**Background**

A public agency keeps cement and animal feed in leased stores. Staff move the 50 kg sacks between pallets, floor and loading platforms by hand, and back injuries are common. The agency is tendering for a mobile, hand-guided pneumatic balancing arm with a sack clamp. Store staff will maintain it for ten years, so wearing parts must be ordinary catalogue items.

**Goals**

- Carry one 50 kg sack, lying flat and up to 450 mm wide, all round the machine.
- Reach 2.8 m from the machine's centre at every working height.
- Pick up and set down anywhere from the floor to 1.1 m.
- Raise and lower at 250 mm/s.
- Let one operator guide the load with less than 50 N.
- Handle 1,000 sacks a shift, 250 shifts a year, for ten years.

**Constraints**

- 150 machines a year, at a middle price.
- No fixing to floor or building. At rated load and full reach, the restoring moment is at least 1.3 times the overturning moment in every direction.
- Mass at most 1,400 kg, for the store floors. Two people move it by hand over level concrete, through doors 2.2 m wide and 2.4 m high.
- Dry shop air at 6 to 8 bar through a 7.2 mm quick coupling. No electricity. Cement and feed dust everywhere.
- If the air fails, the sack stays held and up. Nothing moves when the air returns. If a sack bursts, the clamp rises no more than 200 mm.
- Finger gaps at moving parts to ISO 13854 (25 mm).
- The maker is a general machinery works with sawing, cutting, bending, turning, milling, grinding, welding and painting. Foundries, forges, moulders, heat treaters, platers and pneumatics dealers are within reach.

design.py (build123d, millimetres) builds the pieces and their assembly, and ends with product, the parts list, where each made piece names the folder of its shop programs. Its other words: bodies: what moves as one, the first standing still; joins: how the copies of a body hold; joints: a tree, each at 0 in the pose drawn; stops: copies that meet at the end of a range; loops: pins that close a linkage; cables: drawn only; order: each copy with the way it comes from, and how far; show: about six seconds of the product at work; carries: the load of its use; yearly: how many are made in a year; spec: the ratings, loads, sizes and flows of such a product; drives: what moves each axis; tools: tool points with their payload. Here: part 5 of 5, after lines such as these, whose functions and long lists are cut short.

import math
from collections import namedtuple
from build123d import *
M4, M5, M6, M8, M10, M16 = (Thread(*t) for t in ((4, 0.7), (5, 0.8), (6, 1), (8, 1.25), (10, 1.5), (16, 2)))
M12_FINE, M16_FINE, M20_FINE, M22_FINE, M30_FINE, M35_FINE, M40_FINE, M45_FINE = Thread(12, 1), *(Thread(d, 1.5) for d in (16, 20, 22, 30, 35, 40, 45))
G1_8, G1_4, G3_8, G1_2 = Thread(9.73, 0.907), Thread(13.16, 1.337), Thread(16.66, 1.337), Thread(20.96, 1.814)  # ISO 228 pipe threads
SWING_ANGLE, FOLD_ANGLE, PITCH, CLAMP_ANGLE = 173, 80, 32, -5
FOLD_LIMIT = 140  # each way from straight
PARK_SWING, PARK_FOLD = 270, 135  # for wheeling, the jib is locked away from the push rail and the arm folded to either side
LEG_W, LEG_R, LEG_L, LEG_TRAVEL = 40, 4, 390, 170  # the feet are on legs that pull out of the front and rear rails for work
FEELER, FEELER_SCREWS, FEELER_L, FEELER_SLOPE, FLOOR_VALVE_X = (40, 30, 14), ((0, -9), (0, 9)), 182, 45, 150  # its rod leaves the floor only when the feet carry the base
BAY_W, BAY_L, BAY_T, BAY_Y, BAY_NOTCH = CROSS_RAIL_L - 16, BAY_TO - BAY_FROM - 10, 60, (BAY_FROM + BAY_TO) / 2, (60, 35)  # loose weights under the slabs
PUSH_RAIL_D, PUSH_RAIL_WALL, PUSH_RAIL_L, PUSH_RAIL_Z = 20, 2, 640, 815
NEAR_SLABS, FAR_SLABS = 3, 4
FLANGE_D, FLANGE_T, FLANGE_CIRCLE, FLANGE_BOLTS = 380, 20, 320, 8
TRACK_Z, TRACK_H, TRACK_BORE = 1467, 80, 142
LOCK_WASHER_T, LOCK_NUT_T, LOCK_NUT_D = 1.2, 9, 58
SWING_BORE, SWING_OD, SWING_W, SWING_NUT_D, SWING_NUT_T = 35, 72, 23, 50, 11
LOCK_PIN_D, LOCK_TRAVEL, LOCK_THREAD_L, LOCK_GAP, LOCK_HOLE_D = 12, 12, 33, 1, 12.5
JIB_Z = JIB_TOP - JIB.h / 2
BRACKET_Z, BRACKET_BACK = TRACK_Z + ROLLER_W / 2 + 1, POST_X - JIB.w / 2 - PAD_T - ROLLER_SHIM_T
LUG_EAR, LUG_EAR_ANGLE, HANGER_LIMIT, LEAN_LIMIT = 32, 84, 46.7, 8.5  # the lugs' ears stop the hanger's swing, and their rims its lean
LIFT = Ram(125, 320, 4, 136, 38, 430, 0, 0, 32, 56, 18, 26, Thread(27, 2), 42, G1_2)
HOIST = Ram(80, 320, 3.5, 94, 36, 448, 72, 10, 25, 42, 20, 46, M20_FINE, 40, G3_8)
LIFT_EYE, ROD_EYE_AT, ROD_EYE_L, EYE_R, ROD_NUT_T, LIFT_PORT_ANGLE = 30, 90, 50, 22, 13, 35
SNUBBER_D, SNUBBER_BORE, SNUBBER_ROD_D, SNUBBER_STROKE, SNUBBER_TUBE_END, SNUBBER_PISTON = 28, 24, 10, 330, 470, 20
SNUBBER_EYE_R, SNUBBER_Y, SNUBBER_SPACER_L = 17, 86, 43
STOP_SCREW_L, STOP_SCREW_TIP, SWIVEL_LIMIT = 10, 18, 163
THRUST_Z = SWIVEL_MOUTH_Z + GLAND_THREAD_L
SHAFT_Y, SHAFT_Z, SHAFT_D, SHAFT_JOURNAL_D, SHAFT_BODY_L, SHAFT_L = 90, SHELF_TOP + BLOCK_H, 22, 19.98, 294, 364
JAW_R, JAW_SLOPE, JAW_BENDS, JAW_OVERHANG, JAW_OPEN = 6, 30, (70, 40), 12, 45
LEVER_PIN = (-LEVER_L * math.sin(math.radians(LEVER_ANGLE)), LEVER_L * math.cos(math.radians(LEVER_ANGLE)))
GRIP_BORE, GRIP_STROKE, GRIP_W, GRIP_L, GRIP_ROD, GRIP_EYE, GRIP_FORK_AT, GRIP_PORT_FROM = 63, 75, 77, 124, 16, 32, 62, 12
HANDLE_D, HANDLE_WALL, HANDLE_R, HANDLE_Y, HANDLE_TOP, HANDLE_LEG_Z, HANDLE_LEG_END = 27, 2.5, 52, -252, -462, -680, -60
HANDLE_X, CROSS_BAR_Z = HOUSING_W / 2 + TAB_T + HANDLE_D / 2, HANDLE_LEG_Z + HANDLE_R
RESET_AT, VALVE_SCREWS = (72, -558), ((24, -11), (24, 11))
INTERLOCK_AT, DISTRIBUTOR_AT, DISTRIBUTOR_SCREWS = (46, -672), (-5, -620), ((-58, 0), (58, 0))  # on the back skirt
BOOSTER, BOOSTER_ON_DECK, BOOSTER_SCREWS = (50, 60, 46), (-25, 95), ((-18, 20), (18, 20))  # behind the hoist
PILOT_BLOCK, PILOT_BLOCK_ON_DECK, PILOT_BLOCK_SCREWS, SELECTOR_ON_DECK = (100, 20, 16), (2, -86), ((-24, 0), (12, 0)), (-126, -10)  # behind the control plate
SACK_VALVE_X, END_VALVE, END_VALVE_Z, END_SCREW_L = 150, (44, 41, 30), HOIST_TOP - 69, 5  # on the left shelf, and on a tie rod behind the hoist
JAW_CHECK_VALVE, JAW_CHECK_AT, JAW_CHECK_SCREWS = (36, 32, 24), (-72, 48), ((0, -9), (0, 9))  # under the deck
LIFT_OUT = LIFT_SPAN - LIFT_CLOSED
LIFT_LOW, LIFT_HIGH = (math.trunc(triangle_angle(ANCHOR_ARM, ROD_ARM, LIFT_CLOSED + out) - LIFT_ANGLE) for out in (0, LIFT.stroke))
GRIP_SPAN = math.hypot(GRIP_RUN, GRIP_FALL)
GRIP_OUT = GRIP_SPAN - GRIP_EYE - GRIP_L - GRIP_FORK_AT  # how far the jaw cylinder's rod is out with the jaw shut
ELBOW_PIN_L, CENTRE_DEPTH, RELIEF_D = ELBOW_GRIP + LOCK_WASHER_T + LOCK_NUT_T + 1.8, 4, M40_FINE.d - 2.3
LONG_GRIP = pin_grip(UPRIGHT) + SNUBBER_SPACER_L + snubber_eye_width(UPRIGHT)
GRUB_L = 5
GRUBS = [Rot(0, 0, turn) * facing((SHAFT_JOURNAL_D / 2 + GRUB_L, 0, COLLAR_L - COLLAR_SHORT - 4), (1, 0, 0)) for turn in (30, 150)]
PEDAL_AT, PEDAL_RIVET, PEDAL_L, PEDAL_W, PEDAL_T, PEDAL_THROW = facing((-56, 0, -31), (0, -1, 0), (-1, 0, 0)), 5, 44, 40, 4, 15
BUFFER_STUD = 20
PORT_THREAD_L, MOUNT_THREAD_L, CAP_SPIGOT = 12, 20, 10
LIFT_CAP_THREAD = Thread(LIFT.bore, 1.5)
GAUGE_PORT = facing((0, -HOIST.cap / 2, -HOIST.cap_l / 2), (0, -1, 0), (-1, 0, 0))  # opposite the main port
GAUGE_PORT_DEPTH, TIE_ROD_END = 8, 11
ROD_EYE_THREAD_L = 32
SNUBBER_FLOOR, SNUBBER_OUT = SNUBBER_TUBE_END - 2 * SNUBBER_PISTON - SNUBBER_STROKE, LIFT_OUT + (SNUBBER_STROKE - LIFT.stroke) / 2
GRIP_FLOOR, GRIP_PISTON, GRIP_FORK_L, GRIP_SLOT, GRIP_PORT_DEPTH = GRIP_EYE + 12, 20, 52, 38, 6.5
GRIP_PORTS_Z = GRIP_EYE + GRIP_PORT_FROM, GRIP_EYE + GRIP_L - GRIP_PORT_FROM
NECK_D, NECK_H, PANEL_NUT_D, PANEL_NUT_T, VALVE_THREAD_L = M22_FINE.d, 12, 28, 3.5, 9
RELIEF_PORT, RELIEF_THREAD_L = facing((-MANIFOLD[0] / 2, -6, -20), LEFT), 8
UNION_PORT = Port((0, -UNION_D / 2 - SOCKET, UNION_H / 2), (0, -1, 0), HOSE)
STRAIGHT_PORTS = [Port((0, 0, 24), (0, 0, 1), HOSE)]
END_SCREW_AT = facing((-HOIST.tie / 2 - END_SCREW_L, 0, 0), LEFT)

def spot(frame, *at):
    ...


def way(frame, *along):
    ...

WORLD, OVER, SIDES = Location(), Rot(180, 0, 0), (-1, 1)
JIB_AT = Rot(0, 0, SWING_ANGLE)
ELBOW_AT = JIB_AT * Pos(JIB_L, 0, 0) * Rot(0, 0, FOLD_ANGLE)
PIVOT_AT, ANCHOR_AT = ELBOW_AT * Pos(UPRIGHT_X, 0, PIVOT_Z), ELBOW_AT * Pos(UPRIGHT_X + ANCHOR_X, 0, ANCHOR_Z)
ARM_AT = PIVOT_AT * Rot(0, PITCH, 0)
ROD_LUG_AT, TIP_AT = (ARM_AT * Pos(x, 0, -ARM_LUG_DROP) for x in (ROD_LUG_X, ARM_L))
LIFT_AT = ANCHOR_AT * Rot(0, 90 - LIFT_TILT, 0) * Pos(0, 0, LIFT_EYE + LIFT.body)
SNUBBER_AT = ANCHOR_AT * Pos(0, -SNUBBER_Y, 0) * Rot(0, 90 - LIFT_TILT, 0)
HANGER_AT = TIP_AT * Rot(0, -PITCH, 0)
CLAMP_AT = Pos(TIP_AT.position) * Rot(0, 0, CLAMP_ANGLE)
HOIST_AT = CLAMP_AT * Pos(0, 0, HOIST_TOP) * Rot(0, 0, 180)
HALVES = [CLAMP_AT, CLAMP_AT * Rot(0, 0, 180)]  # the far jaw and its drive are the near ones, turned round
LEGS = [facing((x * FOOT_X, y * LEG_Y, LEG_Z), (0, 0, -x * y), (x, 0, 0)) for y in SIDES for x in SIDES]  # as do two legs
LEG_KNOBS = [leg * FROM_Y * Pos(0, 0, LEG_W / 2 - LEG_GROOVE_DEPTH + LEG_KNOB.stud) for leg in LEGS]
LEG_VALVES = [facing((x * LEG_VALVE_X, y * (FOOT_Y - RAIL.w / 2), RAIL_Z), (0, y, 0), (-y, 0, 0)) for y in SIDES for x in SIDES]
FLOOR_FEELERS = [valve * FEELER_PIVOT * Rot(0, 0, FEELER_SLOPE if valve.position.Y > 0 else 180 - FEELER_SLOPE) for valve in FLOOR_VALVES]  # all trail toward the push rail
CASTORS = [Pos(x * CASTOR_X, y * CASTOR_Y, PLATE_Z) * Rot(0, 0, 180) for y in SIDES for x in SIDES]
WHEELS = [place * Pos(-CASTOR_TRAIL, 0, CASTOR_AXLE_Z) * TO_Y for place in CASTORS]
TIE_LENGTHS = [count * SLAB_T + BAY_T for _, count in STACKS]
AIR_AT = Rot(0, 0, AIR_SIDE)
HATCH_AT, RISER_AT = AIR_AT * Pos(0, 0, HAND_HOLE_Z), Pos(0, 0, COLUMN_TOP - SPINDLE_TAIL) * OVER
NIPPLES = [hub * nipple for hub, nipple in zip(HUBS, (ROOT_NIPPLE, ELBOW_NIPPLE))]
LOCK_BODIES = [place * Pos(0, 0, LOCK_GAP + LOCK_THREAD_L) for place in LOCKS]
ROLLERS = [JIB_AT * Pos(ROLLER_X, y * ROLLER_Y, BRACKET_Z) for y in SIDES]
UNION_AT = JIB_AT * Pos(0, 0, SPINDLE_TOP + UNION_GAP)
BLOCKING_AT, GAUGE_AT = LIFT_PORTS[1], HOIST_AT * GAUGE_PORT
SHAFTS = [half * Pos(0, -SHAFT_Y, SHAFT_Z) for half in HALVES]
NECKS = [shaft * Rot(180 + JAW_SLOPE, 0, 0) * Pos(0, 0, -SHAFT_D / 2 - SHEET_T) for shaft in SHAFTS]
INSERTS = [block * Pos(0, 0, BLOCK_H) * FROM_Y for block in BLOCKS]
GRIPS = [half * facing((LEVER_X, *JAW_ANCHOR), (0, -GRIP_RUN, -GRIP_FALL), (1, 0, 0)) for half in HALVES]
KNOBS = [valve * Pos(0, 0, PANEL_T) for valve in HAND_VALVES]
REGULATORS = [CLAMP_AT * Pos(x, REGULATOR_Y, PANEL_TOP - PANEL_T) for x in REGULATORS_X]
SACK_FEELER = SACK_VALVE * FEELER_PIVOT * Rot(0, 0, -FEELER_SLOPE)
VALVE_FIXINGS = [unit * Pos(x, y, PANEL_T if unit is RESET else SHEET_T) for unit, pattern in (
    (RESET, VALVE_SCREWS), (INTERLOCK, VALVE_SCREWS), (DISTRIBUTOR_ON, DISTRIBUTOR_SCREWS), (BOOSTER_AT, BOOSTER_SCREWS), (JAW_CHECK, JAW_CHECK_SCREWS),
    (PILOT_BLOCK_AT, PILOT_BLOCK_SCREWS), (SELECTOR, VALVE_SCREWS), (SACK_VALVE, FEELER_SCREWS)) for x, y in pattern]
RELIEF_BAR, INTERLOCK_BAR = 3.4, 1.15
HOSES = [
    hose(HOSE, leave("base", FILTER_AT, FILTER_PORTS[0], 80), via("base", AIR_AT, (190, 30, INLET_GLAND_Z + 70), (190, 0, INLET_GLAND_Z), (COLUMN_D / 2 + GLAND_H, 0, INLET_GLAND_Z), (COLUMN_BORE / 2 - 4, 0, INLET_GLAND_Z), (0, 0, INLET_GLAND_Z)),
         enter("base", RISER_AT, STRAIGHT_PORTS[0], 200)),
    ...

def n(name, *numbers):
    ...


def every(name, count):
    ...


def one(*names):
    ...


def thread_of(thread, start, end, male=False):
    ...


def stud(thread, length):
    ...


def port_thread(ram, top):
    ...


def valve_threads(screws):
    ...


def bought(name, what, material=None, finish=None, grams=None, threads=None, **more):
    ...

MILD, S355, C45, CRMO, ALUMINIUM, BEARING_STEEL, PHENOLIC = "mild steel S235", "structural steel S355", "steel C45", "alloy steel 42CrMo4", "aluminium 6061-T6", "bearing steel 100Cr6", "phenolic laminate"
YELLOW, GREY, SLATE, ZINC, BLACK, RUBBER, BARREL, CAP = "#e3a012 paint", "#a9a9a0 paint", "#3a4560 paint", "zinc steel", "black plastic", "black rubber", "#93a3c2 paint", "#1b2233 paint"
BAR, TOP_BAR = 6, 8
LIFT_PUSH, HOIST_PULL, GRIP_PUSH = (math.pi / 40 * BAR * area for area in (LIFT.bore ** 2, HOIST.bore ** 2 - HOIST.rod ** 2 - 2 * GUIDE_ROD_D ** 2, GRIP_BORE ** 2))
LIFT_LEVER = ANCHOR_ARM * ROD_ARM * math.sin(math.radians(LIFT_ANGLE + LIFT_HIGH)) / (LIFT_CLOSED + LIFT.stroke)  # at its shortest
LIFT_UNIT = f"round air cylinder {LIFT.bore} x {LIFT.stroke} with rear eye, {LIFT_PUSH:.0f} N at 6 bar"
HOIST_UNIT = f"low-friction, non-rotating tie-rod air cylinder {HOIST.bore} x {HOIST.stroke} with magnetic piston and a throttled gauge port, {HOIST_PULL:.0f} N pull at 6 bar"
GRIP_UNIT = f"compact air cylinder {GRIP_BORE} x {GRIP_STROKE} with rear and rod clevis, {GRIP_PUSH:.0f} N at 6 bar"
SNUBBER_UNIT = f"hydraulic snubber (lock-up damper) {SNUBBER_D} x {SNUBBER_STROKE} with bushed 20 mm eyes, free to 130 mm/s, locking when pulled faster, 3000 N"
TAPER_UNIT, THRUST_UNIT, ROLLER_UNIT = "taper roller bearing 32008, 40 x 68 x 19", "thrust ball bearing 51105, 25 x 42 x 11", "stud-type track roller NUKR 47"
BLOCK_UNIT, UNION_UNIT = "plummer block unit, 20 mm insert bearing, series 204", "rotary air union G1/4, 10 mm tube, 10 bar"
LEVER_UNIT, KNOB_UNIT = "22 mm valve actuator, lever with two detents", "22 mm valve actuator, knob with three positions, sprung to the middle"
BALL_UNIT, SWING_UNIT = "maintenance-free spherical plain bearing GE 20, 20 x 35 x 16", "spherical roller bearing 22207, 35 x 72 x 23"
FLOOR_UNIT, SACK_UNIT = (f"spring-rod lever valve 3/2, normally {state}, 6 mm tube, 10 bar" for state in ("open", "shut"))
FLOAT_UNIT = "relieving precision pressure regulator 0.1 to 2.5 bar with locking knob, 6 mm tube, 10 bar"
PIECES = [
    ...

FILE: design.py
    bought("Swing outer ring", SWING_UNIT, BEARING_STEEL, "ground steel", 160),
    bought("Swing inner ring", SWING_UNIT, BEARING_STEEL, "ground steel", 280),
    bought("Circlip 72", "bore circlip DIN 472 72 x 2.5, groove 75 x 2.65", "spring steel", "blackened steel", 20, flexible=True),
    bought("Swing seal", "rotary shaft seal 50 x 72 x 8, type A, nbr", "rubber NBR", RUBBER, 35),
    bought("Swing nut", "self-locking slotted ring nut M35 x 1.5", "steel", ZINC, 80, [thread_of(M35_FINE, 0, SWING_NUT_T)]),
    bought("Bearing cup", TAPER_UNIT, BEARING_STEEL, "ground steel", 89),
    bought("Bearing cone", TAPER_UNIT, BEARING_STEEL, "ground steel", 181),
    bought("Lip seal", "rotary shaft seal 50 x 68 x 8, type A, nbr", "rubber NBR", RUBBER, 30),
    bought("Shim ring", "shim ring DIN 988 40 x 50 x 1.2", "spring steel", "bright steel", 7),
    bought("Bearing nut", "self-locking slotted ring nut M40 x 1.5", "steel", ZINC, 90, [thread_of(M40_FINE, 0, LOCK_NUT_T)]),
    bought("Grease nipple", "cone lubricating nipple M6", ZINC, ZINC, 3, stud(M6, 5.5)),
    bought("Union housing", UNION_UNIT, "aluminium", CAP, 115),
    bought("Union stem", UNION_UNIT, "stainless steel 303", "bright steel", 28, stud(G1_4, 8)),
    bought("Torque sleeve", "rubber sleeve 5 x 10 x 12", "rubber NBR", RUBBER, 1),
    bought("Jib grommet", "rubber grommet for a 25 mm hole, 25 x 19, 5 mm panel", "rubber", RUBBER, 4, flexible=True),
    bought("Deck grommet", "rubber grommet for a 40 mm hole, 40 x 32, 4 mm panel", "rubber", RUBBER, 7, flexible=True),
    bought("Panel grommet", "rubber grommet for a 16 mm hole, 16 x 12, 3 mm panel", "rubber", RUBBER, 2, flexible=True),
    bought("Elbow buffer", "polyurethane buffer with stud 40 x 10, M8 x 20, 90 Shore A", "TPU", RUBBER, 35, stud(M8, BUFFER_STUD)),
    bought("Manifold", "air manifold with two 10 mm through lines and a G1/4 side port, 10 bar", "aluminium", CAP, 300, [thread_of(G1_4, *[spot(RELIEF_PORT, 0, 0, z) for z in (0, -RELIEF_THREAD_L - 2)])]),
    bought("Booster", "pilot-operated precision volume booster, 1 : 1, relieving, with outlet throttle and air-piloted lock-up valve with hand bleed, 10 bar", "aluminium", CAP, 330, valve_threads(BOOSTER_SCREWS)),
    bought("Relief valve", f"pressure relief valve G1/4, sealed at {RELIEF_BAR} bar", "brass", "brass", 45, stud(G1_4, RELIEF_THREAD_L)),
    bought("Jaw check valve", "pilot-operated check valve with hand release and two inlet ports, 6 mm tube, 10 bar", "aluminium", CAP, 70, valve_threads(JAW_CHECK_SCREWS)),
    bought("Swivel bush", "wrapped composite bush 25 x 28 x 15", "mild steel strip with sintered bronze and PTFE lining", "tin-plated steel", 14),
    bought("Circlip 20", "shaft circlip DIN 471 20 x 1.2, groove 19 x 1.3", "spring steel", "blackened steel", 1.3, flexible=True),
    bought("Circlip 12", "shaft circlip DIN 471 12 x 1, groove 11.5 x 1.1", "spring steel", "blackened steel", 0.5, flexible=True),
    bought("Pivot bush", "flanged sintered bush 20 x 26 x 15, flange 32 x 3", "sintered bronze", "bronze", 27),
    bought("Hose clip", "twin tube clamp for 10 mm", "PP", BLACK, 5),
    bought("Pilot clip", "twin tube clamp for 6 mm", "PP", BLACK, 6),
    bought("Ball outer ring", BALL_UNIT, BEARING_STEEL, "blackened steel", 33),
    bought("Ball inner ring", BALL_UNIT, BEARING_STEEL, "chrome", 32),
    bought("Lift barrel", LIFT_UNIT, "aluminium", BARREL, 3500, [port_thread(LIFT, LIFT.cap_l - LIFT.body), thread_of(LIFT_CAP_THREAD, -LIFT.cap_l, -LIFT.cap_l - CAP_SPIGOT)]),
    bought("Lift cap", LIFT_UNIT, "aluminium", CAP, 1300, [port_thread(LIFT, 0), thread_of(LIFT_CAP_THREAD, -LIFT.cap_l, -LIFT.cap_l - CAP_SPIGOT, True)]),
    bought("Lift rod", LIFT_UNIT, "chromed steel C45", "chrome", 3600, [thread_of(LIFT.thread, LIFT.shoulder, LIFT.shoulder + LIFT.thread_l, True)]),
    bought("Rod eye", "rod eye M27 x 2 for a bushed 20 mm pin", "steel C45", ZINC, 430, [thread_of(LIFT.thread, -ROD_EYE_L, ROD_EYE_THREAD_L - ROD_EYE_L)]),
    bought("Rod nut", "piston rod nut M27 x 2", "steel", ZINC, 90, [thread_of(LIFT.thread, 0, ROD_NUT_T)]),
    bought("Lift silencer", "exhaust throttle with silencer G1/2", "brass", BLACK, 45, stud(LIFT.port, 8)),
    bought("Blocking valve", "excess-flow (hose-burst) valve G1/2, shutting either way, 10 mm tube, 10 bar", "brass", CAP, 190, stud(LIFT.port, 10)),
    bought("Snubber tube", SNUBBER_UNIT, "steel", BARREL, 900),
    bought("Snubber rod", SNUBBER_UNIT, "chromed steel C45", "chrome", 470),
    bought("Thrust housing washer", THRUST_UNIT, BEARING_STEEL, "ground steel", 22),
    bought("Thrust balls", THRUST_UNIT, BEARING_STEEL, "bright steel", 15),
    bought("Thrust shaft washer", THRUST_UNIT, BEARING_STEEL, "ground steel", 23),
    *[bought(name, "slotted spring pin ISO 8752 5 x 35, heavy duty", "spring steel", "blackened steel", 3.4) for name in ("Spring pin", "Torque pin")],
    bought("Hoist barrel", HOIST_UNIT, "aluminium", BARREL, 2900,
           [port_thread(HOIST, HOIST.cap_l - HOIST.body), *[thread_of(M10, *[(x * HOIST.square / 2, y * HOIST.square / 2, z - HOIST.body) for z in (0, MOUNT_THREAD_L)]) for x in SIDES for y in SIDES]]),
    bought("Hoist cap", HOIST_UNIT, "aluminium", CAP, 740, [port_thread(HOIST, 0), thread_of(G1_8, *[spot(GAUGE_PORT, 0, 0, z) for z in (0, -GAUGE_PORT_DEPTH)])]),
    bought("Hoist rod", HOIST_UNIT, "chromed steel C45", "chrome", 1950, [thread_of(HOIST.thread, HOIST.shoulder, HOIST.shoulder + HOIST.thread_l, True)]),
    bought("Hoist elbow", "push-in elbow G3/8 with excess-flow (hose-burst) valve, shutting either way, 10 mm tube, 10 bar", "brass", BLACK, 70, stud(HOIST.port, 6)),
    bought("Hoist silencer", "exhaust throttle with silencer G3/8", "brass", BLACK, 30, stud(HOIST.port, 8)),
    bought("Pillow block", BLOCK_UNIT, "cast iron", "#1a2450 paint", 500),
    bought("Block outer ring", BLOCK_UNIT, BEARING_STEEL, "bright steel", 88),
    bought("Block inner ring", BLOCK_UNIT, BEARING_STEEL, "bright steel", 72, [thread_of(M6, *[spot(hole, 0, 0, z) for z in (-1, -GRUB_L)]) for hole in GRUBS]),
    bought("Jaw cylinder", GRIP_UNIT, "aluminium", "black anodised aluminium", 1150, [thread_of(G1_8, (GRIP_W / 2, 0, z), (GRIP_W / 2 - GRIP_PORT_DEPTH, 0, z)) for z in GRIP_PORTS_Z]),
    bought("Jaw rod", GRIP_UNIT, "chromed steel C45", "chrome", 480),
    bought("Jaw bush", "wrapped composite bush 12 x 14 x 10", "mild steel strip with sintered bronze and PTFE lining", "tin-plated steel", 3),
    bought("Fork pin", "hardened clevis pin 12 x 28 with circlip groove", "steel C45", ZINC, 30),
    bought("Jaw tee", "push-in tee G1/8, 6 mm tube, 10 bar", "PBT", BLACK, 14, stud(G1_8, 6)),
    bought("Pilot elbow", "push-in elbow G1/8, 6 mm tube, 10 bar", "PBT", BLACK, 11, stud(G1_8, 6)),
    bought("Jaw valve", "panel air valve 5/2 with exhaust throttles, 6 mm tube, 10 bar", "aluminium", CAP, 160, [thread_of(M22_FINE, 0, -NECK_H)]),
    bought("Lift valve", "panel air valve 3/3, shut in the middle, with inlet check, two throttles and a signal port, 10 mm tube, 10 bar", "aluminium", CAP, 170, [thread_of(M22_FINE, 0, -NECK_H)]),
    bought("Jaw lever bezel", LEVER_UNIT, "PA6", BLACK, 9, stud(M22_FINE, NECK_H)),
    bought("Jaw valve lever", LEVER_UNIT, "PA6", BLACK, 16),
    bought("Lift knob bezel", KNOB_UNIT, "PA6", BLACK, 9, stud(M22_FINE, NECK_H)),
    bought("Lift knob", KNOB_UNIT, "PA6", BLACK, 12),
    bought("Regulator", "pressure regulator 0.5 to 8 bar, 6 mm tube", "aluminium", CAP, 140, [thread_of(M22_FINE, 0, NECK_H, True)]),
    bought("Float regulator", FLOAT_UNIT, "aluminium", CAP, 130, [thread_of(M22_FINE, 0, NECK_H, True)]),
    bought("Float knob", FLOAT_UNIT, "acetal (POM)", "#2446c8 plastic", 12),
    bought("Regulator nut", "slotted round panel nut M22x1.5, 28 wide, 3.5 thick, brass", "brass", "blackened steel", 6, [thread_of(M22_FINE, 0, PANEL_NUT_T)]),
    bought("Reset valve", "self-holding air-piloted 3/2 valve, normally shut, dropping out under 3 bar of supply, 6 mm tube, 10 bar", "aluminium", CAP, 95, valve_threads(VALVE_SCREWS)),
    bought("Pilot distributor", "air distributor block, one 6 mm tube to five, 10 bar", "aluminium", "aluminium", 80, valve_threads(PILOT_BLOCK_SCREWS)),
    bought("Selector valve", "air-piloted 3/2 selector valve, spring return, 6 mm tube, 10 bar", "aluminium", CAP, 95, valve_threads(VALVE_SCREWS)),
    bought("Sack valve", SACK_UNIT, "aluminium", CAP, 45, valve_threads(FEELER_SCREWS)),
    bought("Sack feeler", SACK_UNIT, "spring steel", "bright steel", 20),
    bought("End valve", "pneumatic proximity valve 3/2, worked by the piston's magnet, for a 10 mm tie rod, 6 mm tube, 10 bar", "aluminium", CAP, 90, [thread_of(M4, *[spot(END_SCREW_AT, 0, 0, z) for z in (0, -END_SCREW_L)])]),
    bought("Interlock valve", f"air-piloted 2/2 valve with bypass check, normally open, set to shut at {INTERLOCK_BAR} bar, 10 bar", "aluminium", CAP, 95, valve_threads(VALVE_SCREWS)),
    bought("Distributor", "air distributor block, 10 mm to one 10 and one 6 mm tube, 10 bar", "aluminium", "aluminium", 160, valve_threads(DISTRIBUTOR_SCREWS)),
    bought("Supply Y", "push-in Y connector, 10 mm tube, 10 bar", "PBT", BLACK, 24),
]

JIB_WELDMENT = one("Jib tube", "Root hub", "Elbow hub", "Jib post", "Brace", "Brace toe", "Roller pad", "Brake lug", "Brake plate")
BRAKES = [[*[f"{name}-{k}" for name in ("Drag pad", "Drag spring", "Drag screw", "Lock body")], *n("Lock nut", k, k + 2)] for k in (1, 2)]
HALF_NAMES, FLOATS, LEG_NAMES = ("near", "far"), ("empty", "loaded"), [f"leg {k}" for k in range(1, 5)]
BODIES = {
    "base": every("Side rail", 2),
    **{leg: [f"{name}-{k}" for name in ("Leg", "Foot boss", "Foot stem", "Foot pad", "Foot nut")] for k, leg in enumerate(LEG_NAMES, 1)},
    "jib": [*JIB_WELDMENT, *one("Plug 70", "Roller bracket", "Roller shim", "Hub cover", "Union housing", "Torque pin", "Torque sleeve", "Swing outer ring", "Circlip 72", "Swing seal"), *BRAKES[0], *every("Cover screw", 3),
            *[copy for name in ("Bearing cup", "Lip seal", "Bracket bolt", "Roller stud", "Roller washer", "Roller nut", "Grease nipple", "Jib grommet", "Elbow buffer") for copy in every(name, 2)]],
    **{f"roller {k}": n("Roller ring", k) for k in (1, 2)},
    "swing lock": n("Lock plunger", 1),
    "elbow lock": n("Lock plunger", 2),
    "upright": [*one("Upright", "Upper lug", "Lower lug", "Elbow pin", "Elbow spacer", "Elbow sleeve", "Elbow cone spacer", "Bearing nut", "Manifold", "Relief valve", "Upright pin", "Cylinder pin", "Snubber spacer"), *BRAKES[1],
                *[copy for name in ("Bearing cone", "Shim ring", "Plug 50", "Head cheek", "Foot cheek", "Manifold screw", "Circlip 20") for copy in every(name, 2)]],
    "arm": [*one("Arm tube", "Arm boss", "Ball inner ring", "Arm pin"), "Cylinder pin-2", "Snubber spacer-2", *every("Arm lug", 4), *every("Plug 50x40", 2), *every("Hose clip", 3), *every("Clip screw", 3),
            *every("Pivot bush", 2), *n("Circlip 20", 3, 4), *every("Ball spacer", 2)],
    "lift barrel": [*one("Lift barrel", "Lift cap", "Lift silencer", "Blocking valve"), *n("Pivot bush", 3, 4)],
    "lift rod": [*one("Lift rod", "Rod eye", "Rod nut"), *n("Pivot bush", 5, 6)],
    "snubber tube": one("Snubber tube"),
    "snubber rod": one("Snubber rod"),
    "hanger": one("Swivel eye", "Ball outer ring", "Swivel gland", "Gland lock screw", "Thread-locked stop screw", "Swivel bush", "Thrust housing washer"),
    "thrust cage": one("Thrust balls"),
    "hoist rod": one("Hoist rod", "Swivel nut", "Spring pin", "Thrust shaft washer"),
    "clamp": [*one("Housing", "Hoist barrel", "Hoist cap", "Hoist elbow", "Hoist silencer", "Hoist spacer", "Control plate", "Loop handle", "Cross bar", "Jaw valve", "Lift valve", "Jaw lever bezel", "Lift knob bezel",
                   "Regulator", "Reset valve", "Pilot distributor", "Selector valve", "Sack valve", "End valve", "End valve screw", "Interlock valve", "Distributor", "Booster", "Jaw check valve", "Panel grommet", "Supply Y"),
              "Hose gland-2", "Pilot elbow-2", *n("Jaw bush", 1, 3),
              *[copy for name, count in (("Hoist screw", 4), ("Anchor lug", 2), ("Side plate", 2), ("Weld nut", 12), ("Deck screw", 8), ("Handle tab", 2), ("Plug 27", 2), ("Handle screw", 4), ("Pillow block", 4), ("Block outer ring", 4), ("Block bolt", 8),
                                         ("Block washer", 8), ("Block nut", 8), ("Thread-locked valve screw", len(VALVE_FIXINGS)), ("Deck grommet", 2), ("Float regulator", 2), ("Regulator nut", 3)) for copy in every(name, count)]],
    **{f"{half} jaw": [f"Jaw-{k}", f"Jaw shaft-{k}", f"Jaw lever-{k}", f"Jaw rib-{k}", f"Jaw bush-{2 * k}", *n("Block inner ring", 2 * k - 1, 2 * k), *n("Grub screw", *range(4 * k - 3, 4 * k + 1))] for k, half in enumerate(HALF_NAMES, 1)},
    "near cylinder": [*one("Jaw cylinder", "Fork pin", "Circlip 12"), *n("Jaw tee", 1, 2)],
    "far cylinder": ["Jaw cylinder-2", "Fork pin-3", "Circlip 12-3", "Pilot elbow-1", "Jaw tee-3"],
    **{f"{half} rod": [f"Jaw rod-{k}", f"Fork pin-{2 * k}", f"Circlip 12-{2 * k}"] for k, half in enumerate(HALF_NAMES, 1)},
    "jaw valve lever": one("Jaw valve lever"),
    "lift knob": one("Lift knob"),
    "sack feeler": one("Sack feeler"),
    **{f"{name} float": n("Float knob", k) for k, name in enumerate(FLOATS, 1)},
    **{f"castor {k}": n("Castor fork", k) for k in range(1, 5)},
    **{f"wheel {k}": n("Castor wheel", k) for k in range(1, 5)},
    **{f"pedal {k}": n("Castor pedal", k) for k in range(1, 5)},
    **{f"floor feeler {k}": n("Floor feeler", k) for k in range(1, 5)},
}


def joined(how, *groups):
    """In each group the first copy is joined to all the others."""
    return [[first, other, how] for first, *others in groups for other in others]


SIDE_NUTS = [n("Weld nut", 1, 2, 3, 4, 9, 10), n("Weld nut", 5, 6, 7, 8, 11, 12)]
JOINS = [
    *joined("weld", *[[f"Side rail-{k}", *one("Front rail", "Rear rail"), *every("Cross rail", 2), *n("Corner plate", k, k + 2), *n("Mouth yoke", k, k + 2)] for k in (1, 2)],
            *[[f"Cross rail-{k}", "Column seat-1", *n("Corner plate", 2 * k - 1, 2 * k)] for k in (1, 2)], ["Front rail-1", *n("Knob nut", 1, 2), *n("Mouth yoke", 1, 2)],
            ["Rear rail-1", *n("Knob nut", 3, 4), *n("Mouth yoke", 3, 4), *every("Push post", 2)], ["Push rail-1", *every("Push post", 2)], *[[f"Leg-{k}", f"Foot boss-{k}"] for k in range(1, 5)],
            ["Column pipe-1", *one("Column flange", "Roller track", "Air shelf"), *every("Gusset", 4)], ["Column flange-1", *every("Gusset", 4)], one("Column neck", "Roller track", "Column cap"),
            JIB_WELDMENT[:4], one("Brace", "Jib post", "Brace toe"), one("Brace toe", "Jib tube", "Elbow hub"), one("Jib post", "Roller pad"), one("Root hub", "Brake lug"), one("Brake plate", "Elbow hub", "Jib tube"),
            [*one("Upright", "Upper lug", "Lower lug"), *every("Head cheek", 2), *every("Foot cheek", 2)], [*one("Arm tube", "Arm boss"), *every("Arm lug", 4)],
            [*one("Housing", "Control plate"), *every("Anchor lug", 2)], [*one("Loop handle", "Cross bar"), *every("Handle tab", 2)], *[[f"Jaw-{k}", f"Jaw shaft-{k}", f"Jaw lever-{k}", f"Jaw rib-{k}"] for k in (1, 2)],
            *[[f"Side plate-{k}", *nuts] for k, nuts in enumerate(SIDE_NUTS, 1)]),
    # Bushes, lip seals and spring pins are sold oversize, and are drawn at the size of their seats
    *joined("press", ["Upright-1", *every("Plug 50", 2)], *[[f"Push post-{k}", f"Plug 30-{k}"] for k in (1, 2)], ["Push rail-1", *every("Plug 20", 2)],
            ["Loop handle-1", *every("Plug 27", 2)],
            one("Jib post", "Plug 70"), ["Arm tube-1", *every("Plug 50x40", 2)], one("Root hub", "Swing outer ring", "Swing seal"), ["Elbow hub-1", *every("Bearing cup", 2), *every("Lip seal", 2)],
            *[[f"{eye}-1", *n("Pivot bush", 2 * k + 1, 2 * k + 2)] for k, eye in enumerate(("Arm boss", "Lift barrel", "Rod eye"))], one("Swivel eye", "Ball outer ring"),
            *[[f"Anchor lug-{k}", f"Jaw bush-{2 * k - 1}"] for k in (1, 2)], *[[f"Jaw lever-{k}", f"Jaw bush-{2 * k}"] for k in (1, 2)], one("Spring pin", "Swivel nut", "Hoist rod"),
            one("Column cap", "Spindle"), one("Torque pin", "Hub cover", "Torque sleeve"), one("Union housing", "Torque sleeve"), one("Swivel gland", "Swivel bush")),
]


def joint(name, kind, on, moves, frame, axis, reach=None, **more):
    return {"name": name, "type": kind, "on": on, "moves": moves, "at": spot(frame, 0, 0, 0), "axis": way(frame, *axis), **({"range": reach} if reach else {}), **more}


def drive(name, by, force, speed):
    return {"joint": name, "by": by, "rated": round(force), "peak": round(force * TOP_BAR / BAR), "speed": speed}


X, Y, Z, BACK_X, BACK_Y, BACK_Z = (1, 0, 0), (0, 1, 0), (0, 0, 1), (-1, 0, 0), (0, -1, 0), (0, 0, -1)
LEGS_OUT = dict.fromkeys(LEG_NAMES, LEG_TRAVEL)
SWIVEL_MIDDLE = (SWING_ANGLE + FOLD_ANGLE - CLAMP_ANGLE + 90) - 360  # the swivel's angle at which its pin points away from the stop screw
JOINTS = [
    *[joint(leg, "slide", "base", leg, place, X, [0, LEG_TRAVEL], holds_by=[f"Leg screw-{k}", f"Leg-{k}"]) for k, (leg, place) in enumerate(zip(LEG_NAMES, LEGS), 1)],
    # The drags hold 14 and 12 N m against drift; the locks, drawn pulled back to their rest, hold 150 and 135 N m
    joint("swing", "hinge", "base", "jib", JIB_AT * Pos(0, 0, JIB_Z), Z, holds_by=one("Drag pad", "Column cap")),
    *[joint(f"roller {k}", "hinge", "jib", f"roller {k}", place * Pos(0, 0, TRACK_Z - BRACKET_Z), Z) for k, place in enumerate(ROLLERS, 1)],
    joint("elbow", "hinge", "jib", "upright", ELBOW_AT * Pos(0, 0, JIB_Z), Z, [-FOLD_LIMIT - FOLD_ANGLE, FOLD_LIMIT - FOLD_ANGLE], holds_by=["Drag pad-2", "Brake plate-1"]),
    joint("swing lock", "slide", "jib", "swing lock", LOCK_BODIES[0], BACK_Z, [0, LOCK_TRAVEL], after={"swing": PARK_SWING - SWING_ANGLE}, holds_by=["Lock body-1", "Lock plunger-1"]),
    joint("elbow lock", "slide", "upright", "elbow lock", LOCK_BODIES[1], BACK_Z, [0, LOCK_TRAVEL], after={"elbow": PARK_FOLD - FOLD_ANGLE}, holds_by=["Lock body-2", "Lock plunger-2"]),
    joint("lift", "hinge", "upright", "arm", PIVOT_AT, BACK_Y, [LIFT_LOW, LIFT_HIGH], after=LEGS_OUT),
    joint("lift trunnion", "hinge", "upright", "lift barrel", ANCHOR_AT, BACK_Y),
    joint("lift stroke", "slide", "lift barrel", "lift rod", LIFT_AT, Z, [round(out - LIFT_OUT, 1) for out in (0, LIFT.stroke)]),
    joint("snubber trunnion", "hinge", "upright", "snubber tube", SNUBBER_AT, BACK_Y),
    joint("snubber stroke", "slide", "snubber tube", "snubber rod", SNUBBER_AT * Pos(0, 0, SNUBBER_TUBE_END), Z, [round(out - SNUBBER_OUT, 1) for out in (0, SNUBBER_STROKE)]),
    # Nothing holds the hanger: the clamp hangs plumb by its own weight
    joint("hanger", "ball", "arm", "hanger", HANGER_AT, Y, {"turn": [round(PITCH + side * HANGER_LIMIT, 1) for side in SIDES], **dict.fromkeys(("tilt", "lean"), [-LEAN_LIMIT, LEAN_LIMIT])}, holds_by="load"),
    joint("thrust cage", "hinge", "hanger", "thrust cage", HANGER_AT * Pos(0, 0, THRUST_Z), Z),  # it follows the swivel at half its speed
    joint("swivel", "hinge", "hanger", "hoist rod", HANGER_AT * Pos(0, 0, THRUST_Z), Z, [SWIVEL_MIDDLE + side * SWIVEL_LIMIT for side in SIDES]),
    joint("hoist", "slide", "hoist rod", "clamp", HOIST_AT, BACK_Z, [0, HOIST.stroke]),
    *[each for half, shaft, grip in zip(HALF_NAMES, SHAFTS, GRIPS) for each in (
        joint(f"{half} jaw", "hinge", "clamp", f"{half} jaw", shaft, BACK_X, [0, JAW_OPEN]),
        joint(f"{half} trunnion", "hinge", "clamp", f"{half} cylinder", grip, X),
        joint(f"{half} stroke", "slide", f"{half} cylinder", f"{half} rod", grip * Pos(0, 0, GRIP_EYE + GRIP_L), BACK_Z, [0, round(GRIP_OUT, 1)]))],
    joint("jaw valve", "hinge", "clamp", "jaw valve lever", KNOBS[0], BACK_Z, [0, 90], holds_by=one("Jaw lever bezel", "Jaw valve lever")),
    joint("lift valve", "hinge", "clamp", "lift knob", KNOBS[1], BACK_Z, [-45, 45], holds_by="hand"),
    joint("sack feeler", "hinge", "clamp", "sack feeler", SACK_FEELER, Z, [0, FEELER_SLOPE], holds_by="load"),
    *[joint(f"{name} float", "hinge", "clamp", f"{name} float", REGULATORS[k] * Pos(0, 0, NECK_H), Z, holds_by=[f"Float regulator-{k}", f"Float knob-{k}"]) for k, name in enumerate(FLOATS, 1)],
    *[joint(f"castor {k}", "hinge", "base", f"castor {k}", place, Z) for k, place in enumerate(CASTORS, 1)],
    *[joint(f"wheel {k}", "hinge", f"castor {k}", f"wheel {k}", place, Z) for k, place in enumerate(WHEELS, 1)],
    *[joint(f"pedal {k}", "hinge", f"castor {k}", f"pedal {k}", place * PEDAL_AT, Z, [0, PEDAL_THROW], holds_by=[f"Castor fork-{k}", f"Castor pedal-{k}"]) for k, place in enumerate(CASTORS, 1)],
    *[joint(f"floor feeler {k}", "hinge", "base", f"floor feeler {k}", Pos(place.position), X, [0, 10], holds_by="load") for k, place in enumerate(FLOOR_FEELERS, 1)],
]


def put(copies, frame=WORLD, side=Z, travel=60):
    return {"put": copies if isinstance(copies, list) else [copies], "from": way(frame, *side), "travel": travel}


def group(name, steps, frame=WORLD, side=Z, travel=60):
    return [{"group": name, "steps": steps}, put("@" + name, frame, side, travel)]


def led_in(copy, frame, *moves):
    return {"put": [copy], "path": [[round(v * Vector(move).length, 4) for v in way(frame, *move)] for move in moves]}


def pinned(pin, clip):
    return [put(pin, ELBOW_AT, Y, 90), put(clip, ELBOW_AT, BACK_Y, 15)]


def bushed(k):
    return [put(f"Pivot bush-{2 * k + 1}", ELBOW_AT, BACK_Y, 25), put(f"Pivot bush-{2 * k + 2}", ELBOW_AT, Y, 25)]


def braked(k):
    """The drag screw is turned down until its mouth stands DRAG_GAP off the face, which sets the springs."""
    return [*group(f"drag {k}", [{"put": [f"Drag screw-{k}"]}, put(f"Drag spring-{k}", side=BACK_Z, travel=30), put(f"Drag pad-{k}", side=BACK_Z, travel=20)], travel=30), put(f"Lock nut-{k}", travel=30),
            *group(f"lock {k}", [{"put": [f"Lock body-{k}", f"Lock plunger-{k}"]}, put(f"Lock nut-{k + 2}", side=BACK_Z, travel=40)], travel=30)]


def cheeked(name, *numbers):
    return [put(n(name, *numbers[::2]), ELBOW_AT, BACK_Y, 30), put(n(name, *numbers[1::2]), ELBOW_AT, Y, 30)]


BASE_STEPS = [
    {"put": every("Side rail", 2)}, put(every("Cross rail", 2)), put("Front rail-1", side=BACK_Y), put("Rear rail-1", side=Y), put("Column seat-1"), put(every("Corner plate", 4), side=BACK_Z, travel=20),
    put(n("Knob nut", 1, 2), side=BACK_Y, travel=15), put(n("Knob nut", 3, 4), side=Y, travel=15), put(every("Mouth yoke", 4), travel=30),
    put(every("Push post", 2), side=Y), put("Push rail-1", side=X, travel=PUSH_RAIL_L),
    put(every("Plug 30", 2)), put("Plug 20-1", side=BACK_X), put("Plug 20-2", side=X),
    *[put([f"Castor {name}-{k}" for name in ("plate", "fork", "wheel", "pedal")], side=BACK_Z, travel=15) for k in range(1, 5)],
    *[led_in(f"Castor bolt-{k + 1}", CASTORS[k // 4], (0, 0, -21), (0, 60 * SIDES[k % 2], 0)) for k in range(16)],
    *[step for k, place in enumerate(LEGS, 1) for step in (
        *group(f"leg {k}", [{"put": [f"Leg-{k}"]}, put(f"Foot boss-{k}", side=BACK_Z, travel=20),
                            *group(f"foot {k}", [{"put": [f"Foot stem-{k}", f"Foot pad-{k}"]}, put(f"Foot nut-{k}", travel=50)], side=BACK_Z, travel=35)], place, X, LEG_L + 10),
        put([f"Leg knob-{k}", f"Leg screw-{k}"], LEG_KNOBS[k - 1], travel=25), put(f"Leg valve-{k}", LEG_VALVES[k - 1], BACK_Z, 20))],
    put("Apron-1", side=BACK_Y, travel=20), put(every("Apron screw", 3), side=BACK_Y, travel=15), put(n("Pilot clip", 1, 2), side=BACK_Z, travel=20), put(n("Clip screw", 4, 5), side=BACK_Z, travel=25),
    put("Keel weight-1", side=BACK_Z, travel=40), put(n("Washer M16", 13, 14, 15, 16), travel=20), put(every("Keel bolt", 4), travel=55), put(every("Ballast seat", 2), travel=BAY_T + 10),
    *[put([f"Floor valve-{k}", f"Floor feeler-{k}"], side=side) for k, side in enumerate((BACK_Y, BACK_Y, Y, Y), 1)], put(every("Floor valve screw", 8), side=BACK_Z, travel=25),
]
COLUMN_STEPS = [
    *group("column", [
        {"put": one("Column cap")}, put("Column neck-1", side=BACK_Z), put("Roller track-1", side=BACK_Z), put("Column pipe-1", side=BACK_Z), put("Column flange-1", side=BACK_Z),
        *[put(f"Gusset-{k + 1}", Rot(0, 0, 90 * k), X) for k in range(4)], put("Air shelf-1", AIR_AT, X), put("Spindle-1"), put(["Hose gland-1", *n("Pilot clip", 3, 4)], AIR_AT, X), put(n("Clip screw", 6, 7), AIR_AT, X, 25),
        put("Filter regulator-1", side=BACK_Z), put("Filter nut-1"), put("Coupler plug-1", side=BACK_Z, travel=20)]),
    led_in("Riser fitting-1", AIR_AT, (0, 0, -45), (130, 0, 0)), put("Column hatch-1", AIR_AT, X, 30), put(every("Hatch screw", 2), AIR_AT, X, 15),
    *[put(f"{name}-{k}", travel=55) for k in range(1, FLANGE_BOLTS + 1) for name in ("Washer M16", "Column bolt")],
    *[put(slab) for slab in every("Ballast slab", NEAR_SLABS + FAR_SLABS)],
    put(n("Washer M16", 9, 10, 11, 12), travel=20), put(every("Short tie bolt", 2), travel=TIE_LENGTHS[0]), put(every("Long tie bolt", 2), travel=TIE_LENGTHS[1]),
]

JIB_STEPS = [
    *group("jib", [
        {"put": one("Jib tube")}, put("Root hub-1", JIB_AT, BACK_X), put("Elbow hub-1", JIB_AT, X), put("Jib post-1", side=BACK_Z), put("Brace toe-1", side=BACK_Z), put("Brace-1", JIB_AT, Y), put("Roller pad-1", JIB_AT, BACK_X, 20),
        put("Brake lug-1", JIB_AT, BACK_Y, 20), put("Brake plate-1", travel=30), put("Plug 70-1", side=BACK_Z), put(every("Jib grommet", 2) + one("Elbow buffer"), JIB_AT, BACK_Y, 25), put("Elbow buffer-2", JIB_AT, Y, 25),
        *[put(f"Grease nipple-{k}", place, travel=25) for k, place in enumerate(NIPPLES, 1)],
        put(one("Swing outer ring", "Swing inner ring"), side=BACK_Z, travel=70), put("Circlip 72-1", side=BACK_Z), put(one("Bearing cup", "Bearing cone"), side=BACK_Z), put(one("Swing seal", "Lip seal"), side=BACK_Z),
        put("Elbow cone spacer-1", travel=110), put("Shim ring-2"), put(["Bearing cup-2", "Bearing cone-2"]), put("Lip seal-2"), put("Elbow spacer-1")], travel=120),  # the jib hangs in a sling until its rollers are on
    put("Swing nut-1"), put("Hub cover-1"), put(every("Cover screw", 3)), put(one("Union housing", "Union stem")), put("Torque pin-1"), put("Torque sleeve-1"),
    *group("rollers", [{"put": one("Roller bracket")}, *[put([f"Roller stud-{k}", f"Roller ring-{k}"], side=BACK_Z) for k in (1, 2)], put(every("Roller washer", 2)), put(every("Roller nut", 2))], side=BACK_Z, travel=120),
    put("Roller shim-1", travel=50), put(every("Bracket bolt", 2), JIB_AT, X, 30), *braked(1),
]
ARM_STEPS = [
    *group("upright", [{"put": one("Upright")}, put(one("Upper lug", "Lower lug"), ELBOW_AT, BACK_X), *cheeked("Head cheek", 1, 2), *cheeked("Foot cheek", 1, 2), put("Plug 50-1", side=BACK_Z), put("Plug 50-2", travel=100)], ELBOW_AT, X, 120),
    put("Elbow pin-1", travel=ELBOW_PIN_L + 10), put("Elbow sleeve-1", side=BACK_Z), put("Shim ring-1", side=BACK_Z), put("Bearing nut-1", side=BACK_Z),
    *braked(2), put("Manifold-1", ELBOW_AT, BACK_X), put(every("Manifold screw", 2), ELBOW_AT, BACK_X), put("Relief valve-1", ELBOW_AT, BACK_Y, 20),
    *group("arm", [{"put": one("Arm tube")}, put("Arm boss-1", ELBOW_AT, Y), *cheeked("Arm lug", 1, 2, 3, 4), *bushed(0), put("Plug 50x40-1", ARM_AT, BACK_X), put("Plug 50x40-2", ARM_AT, X),
                   put(every("Hose clip", 3), ARM_AT), put(every("Clip screw", 3), ARM_AT)], travel=100),
    *pinned("Upright pin-1", "Circlip 20-1"),
    {"group": "lift cylinder", "steps": [{"put": one("Lift barrel", "Lift cap", "Lift rod")}, put("Rod nut-1", LIFT_AT), put("Rod eye-1", LIFT_AT), *bushed(1), *bushed(2), put(one("Lift silencer", "Blocking valve"), BLOCKING_AT)]},
    put("@lift cylinder", side=BACK_Z, travel=200), put(every("Cylinder pin", 2), ELBOW_AT, Y, LONG_GRIP + 20), put(every("Snubber spacer", 2), ELBOW_AT, BACK_Y, 90),
    put(one("Snubber tube", "Snubber rod"), ELBOW_AT, BACK_Y), put(n("Circlip 20", 2, 3), ELBOW_AT, BACK_Y, 15),
]
CLAMP_STEPS = [
    {"put": one("Housing")}, put(every("Anchor lug", 2), side=BACK_Z, travel=130), put("Control plate-1", CLAMP_AT, BACK_Y, 80), put("Jaw bush-1", CLAMP_AT, X, 15), put("Jaw bush-3", CLAMP_AT, BACK_X, 15),
    put([*every("Deck grommet", 2), "Panel grommet-1"], travel=15),
    put(one("Jaw valve", "Lift valve"), CLAMP_AT, Y, 70), put(one("Jaw lever bezel", "Jaw valve lever"), CLAMP_AT, BACK_Y), put(one("Lift knob bezel", "Lift knob"), CLAMP_AT, BACK_Y),
    put("Regulator-1", side=BACK_Z, travel=40), *[put([f"Float regulator-{k}", f"Float knob-{k}"], side=BACK_Z, travel=48) for k in (1, 2)], put(every("Regulator nut", 3)),
    put("Reset valve-1", CLAMP_AT, Y, 70), put(n("Thread-locked valve screw", 1, 2), CLAMP_AT, BACK_Y, 15), put("Hose gland-2", travel=15),
    put(one("Interlock valve", "Distributor"), CLAMP_AT, BACK_Y), put(n("Thread-locked valve screw", 3, 4, 5, 6), CLAMP_AT, Y, 40),
    put(one("Hoist spacer", "Booster", "Pilot distributor", "Selector valve")), put(n("Thread-locked valve screw", 7, 8, 11, 12, 13, 14), side=BACK_Z, travel=15), put("Jaw check valve-1", side=BACK_Z), put(n("Thread-locked valve screw", 9, 10), travel=15),
    *group("hoist", [{"put": one("Hoist barrel", "Hoist cap", "Hoist rod")}, put(one("Hoist elbow", "Hoist silencer"), HOIST_AT, Y), put(["Pilot elbow-2", "End valve-1"], HOIST_AT, BACK_Y), put("End valve screw-1", CLAMP_AT, BACK_X, 15),
                     *group("gland", [{"put": one("Swivel gland")}, put("Swivel bush-1", side=BACK_Z, travel=20)]), put(one("Thrust housing washer", "Thrust balls", "Thrust shaft washer")),
                     put("Swivel nut-1"), put("Spring pin-1", CLAMP_AT, BACK_Y),  # the rod is drilled through the tightened nut, which guides the drill
                     *group("eye", [{"put": one("Swivel eye")}, put(one("Ball outer ring", "Ball inner ring"), HANGER_AT, Y, 25)]),
                     put(one("Gland lock screw", "Thread-locked stop screw"), HANGER_AT, BACK_X, 15)]),
    put(every("Hoist screw", 4), side=BACK_Z),
    *[step for k, (half, fittings) in enumerate(zip(HALVES, (n("Jaw tee", 1, 2), ["Pilot elbow-1", "Jaw tee-3"])), 1) for step in (
        *group(f"jaw cylinder {k}", [{"put": [f"Jaw cylinder-{k}", f"Jaw rod-{k}"]}, put(fittings, half, X)], side=BACK_Z, travel=100),
        put(f"Fork pin-{2 * k - 1}", half, BACK_X), led_in(f"Circlip 12-{2 * k - 1}", half, (10, 0, 0), (0, 0, -80)))],
    *[step for k, (half, neck) in enumerate(zip(HALVES, NECKS), 1) for step in (
        {"group": f"jaw {k}", "steps": [{"put": [f"Jaw-{k}"]}, put(f"Jaw shaft-{k}", neck, Z, 30), put(f"Jaw lever-{k}", neck, BACK_Z), put(f"Jaw rib-{k}", neck, (0, -1, 1), 30), put(f"Jaw bush-{2 * k}", half, X, 15),
                                        *[put([f"{name}-{2 * k - 1 + end}" for name in ("Pillow block", "Block outer ring", "Block inner ring")], half, (x, 0, 0), 50) for end, x in enumerate(SIDES)],
                                        *[put(f"Grub screw-{m + 1}", INSERTS[m // 2] * GRUBS[m % 2], travel=30) for m in range(4 * k - 4, 4 * k)]]},
        put(f"@jaw {k}", half, (0, -1, -2), 150), put(f"Fork pin-{2 * k}", half, BACK_X), led_in(f"Circlip 12-{2 * k}", half, (10, 0, 0), (0, -60, 0)))],
    *group("left side", [{"put": one("Side plate")}, put(SIDE_NUTS[0][:4], side=BACK_Z, travel=15), put(SIDE_NUTS[0][4:], CLAMP_AT, X, 15)], CLAMP_AT, BACK_X, 80),
    *group("right side", [{"put": ["Side plate-2"]}, put(SIDE_NUTS[1][:4], side=BACK_Z, travel=15), put(SIDE_NUTS[1][4:], CLAMP_AT, BACK_X, 15)], CLAMP_AT, X, 80),
    put(every("Deck screw", 8), travel=20), *[led_in(f"Block bolt-{k + 1}", HALVES[k // 4], (0, 0, -37), (150 * SIDES[k // 2 % 2], 0, 0)) for k in range(8)],
    *[led_in(f"{name}-{k + 1}", HALVES[k // 4], (0, 0, 18), ((40, 0, 0), (0, -80, 0), (0, -80, 0), (-40, 0, 0))[k % 4]) for k in range(8) for name in ("Block washer", "Block nut")],
    put(one("Sack valve", "Sack feeler"), CLAMP_AT, X, 50), put(n("Thread-locked valve screw", 15, 16), side=BACK_Z, travel=15),
    *group("handle", [{"put": one("Loop handle")}, {**put("Cross bar-1", CLAMP_AT, Y, 200), "turn": {"at": spot(CLAMP_AT, 0, HANDLE_Y + HANDLE_R, CROSS_BAR_Z), "axis": way(CLAMP_AT, *X), "angle": 90}},
                      put("Handle tab-1", CLAMP_AT, X, 20), put("Handle tab-2", CLAMP_AT, BACK_X, 20), put(every("Plug 27", 2), CLAMP_AT, Y)], CLAMP_AT, BACK_Y, 150),
    put(n("Handle screw", 1, 2), CLAMP_AT, BACK_X, 15), put(n("Handle screw", 3, 4), CLAMP_AT, X, 15),
    put("Supply Y-1", CLAMP_AT, Y, 30),  # it hangs in its hoses and goes in with them
]

PAYLOAD_KG = 50  # at full reach all round; with the legs out the base restores 1.8 times the overturning moment or more
SACK_AT = spot(CLAMP_AT, 0, 0, SHAFT_Z - 150)
OPEN, SHUT = ({"near jaw": angle, "far jaw": angle, "jaw valve": 2 * angle} for angle in (JAW_OPEN, 0))

product = {
    "name": "Mobile pneumatic balancing arm with sack clamp",
    "yearly": 150,
    "pieces": {name: piece for entry in PIECES for name, piece in entry.items()},
    "bodies": BODIES,
    "joins": JOINS,
    "joints": JOINTS,
    "stops": [*[{"joint": leg, "at": at, "between": [f"Leg-{k}", f"Leg screw-{k}"]} for k, leg in enumerate(LEG_NAMES, 1) for at in (0, LEG_TRAVEL)],
              *[{"joint": "elbow", "at": side * FOLD_LIMIT - FOLD_ANGLE, "between": ["Upright-1", f"Elbow buffer-{k}"]} for k, side in enumerate(SIDES, 1)],
              *[{"joint": "hanger.turn", "at": round(PITCH + side * HANGER_LIMIT, 1), "between": ["Swivel eye-1", "Arm lug-3"]} for side in SIDES],
              *[{"joint": "swivel", "at": SWIVEL_MIDDLE + side * SWIVEL_LIMIT, "between": one("Spring pin", "Thread-locked stop screw")} for side in SIDES]],
    "loops": [*[{"between": [rod, "arm"], "at": spot(ROD_LUG_AT, 0, y, 0), "axis": way(ROD_LUG_AT, *Y)} for rod, y in (("lift rod", 0), ("snubber rod", -SNUBBER_Y))],
              *[{"between": [f"{half} rod", f"{half} jaw"], "at": spot(grip, 0, 0, GRIP_SPAN), "axis": way(grip, *X)} for half, grip in zip(HALF_NAMES, GRIPS)]],
    # Rated is the cylinder's at 6 bar and peak at 8 bar; in use the relief valve caps the lift at 3.4 bar, and the regulators the hoist at 2.5 and the jaws at 3 bar
    "drives": [drive("lift", one("Lift barrel", "Lift rod"), LIFT_PUSH * LIFT_LEVER / 1000, 15), drive("hoist", one("Hoist barrel", "Hoist rod"), HOIST_PULL, 250),
               *[drive(f"{half} jaw", [f"Jaw cylinder-{k}", f"Jaw rod-{k}"], GRIP_PUSH * LEVER_PIN[1] / 1000, 75) for k, half in enumerate(HALF_NAMES, 1)]],
    "tools": [{"on": "Housing-1", "at": SACK_AT, "payload_kg": PAYLOAD_KG}],
    "carries": [{"on": every("Jaw", 2), "newtons": round(PAYLOAD_KG * 9.81)}],
    "cables": HOSES,
    "order": [*BASE_STEPS, *COLUMN_STEPS, *JIB_STEPS, *ARM_STEPS, *group("clamp", CLAMP_STEPS, side=BACK_Z), put(every("Ball spacer", 2), HANGER_AT, BACK_X, 70), *pinned("Arm pin-1", "Circlip 20-4")],
    "show": [{"move": LEGS_OUT, "seconds": 0.6}, {"move": {"lift valve": -45, "lift": LIFT_LOW, "hanger.turn": LIFT_LOW}, "seconds": 0.3}, {"move": {**OPEN, "lift valve": 0, "hoist": 255}, "seconds": 1.1},
             {"move": {**SHUT, "sack feeler": 20}, "seconds": 0.6}, {"move": {"hoist": 40}, "seconds": 0.9}, {"move": {"lift valve": 45, "lift": 30, "hanger.turn": 30, "swing": 45, "elbow": -30, "swivel": 90}, "seconds": 2.4},
             {"move": {"lift valve": 0, "hoist": 220}, "seconds": 0.8}, {"move": {**OPEN, "sack feeler": 0}, "seconds": 0.6}],
    "spec": {"grams": 1290000,
             "flows": [{"of": "air", "bar": TOP_BAR, "in": spot(RISER_AT, 0, 0, STRAIGHT_PORTS[0].at[2] - 2), "out": spot(UNION_AT, *(Vector(UNION_PORT.at) - Vector(UNION_PORT.way) * 2)), "bore": 5}]},
}
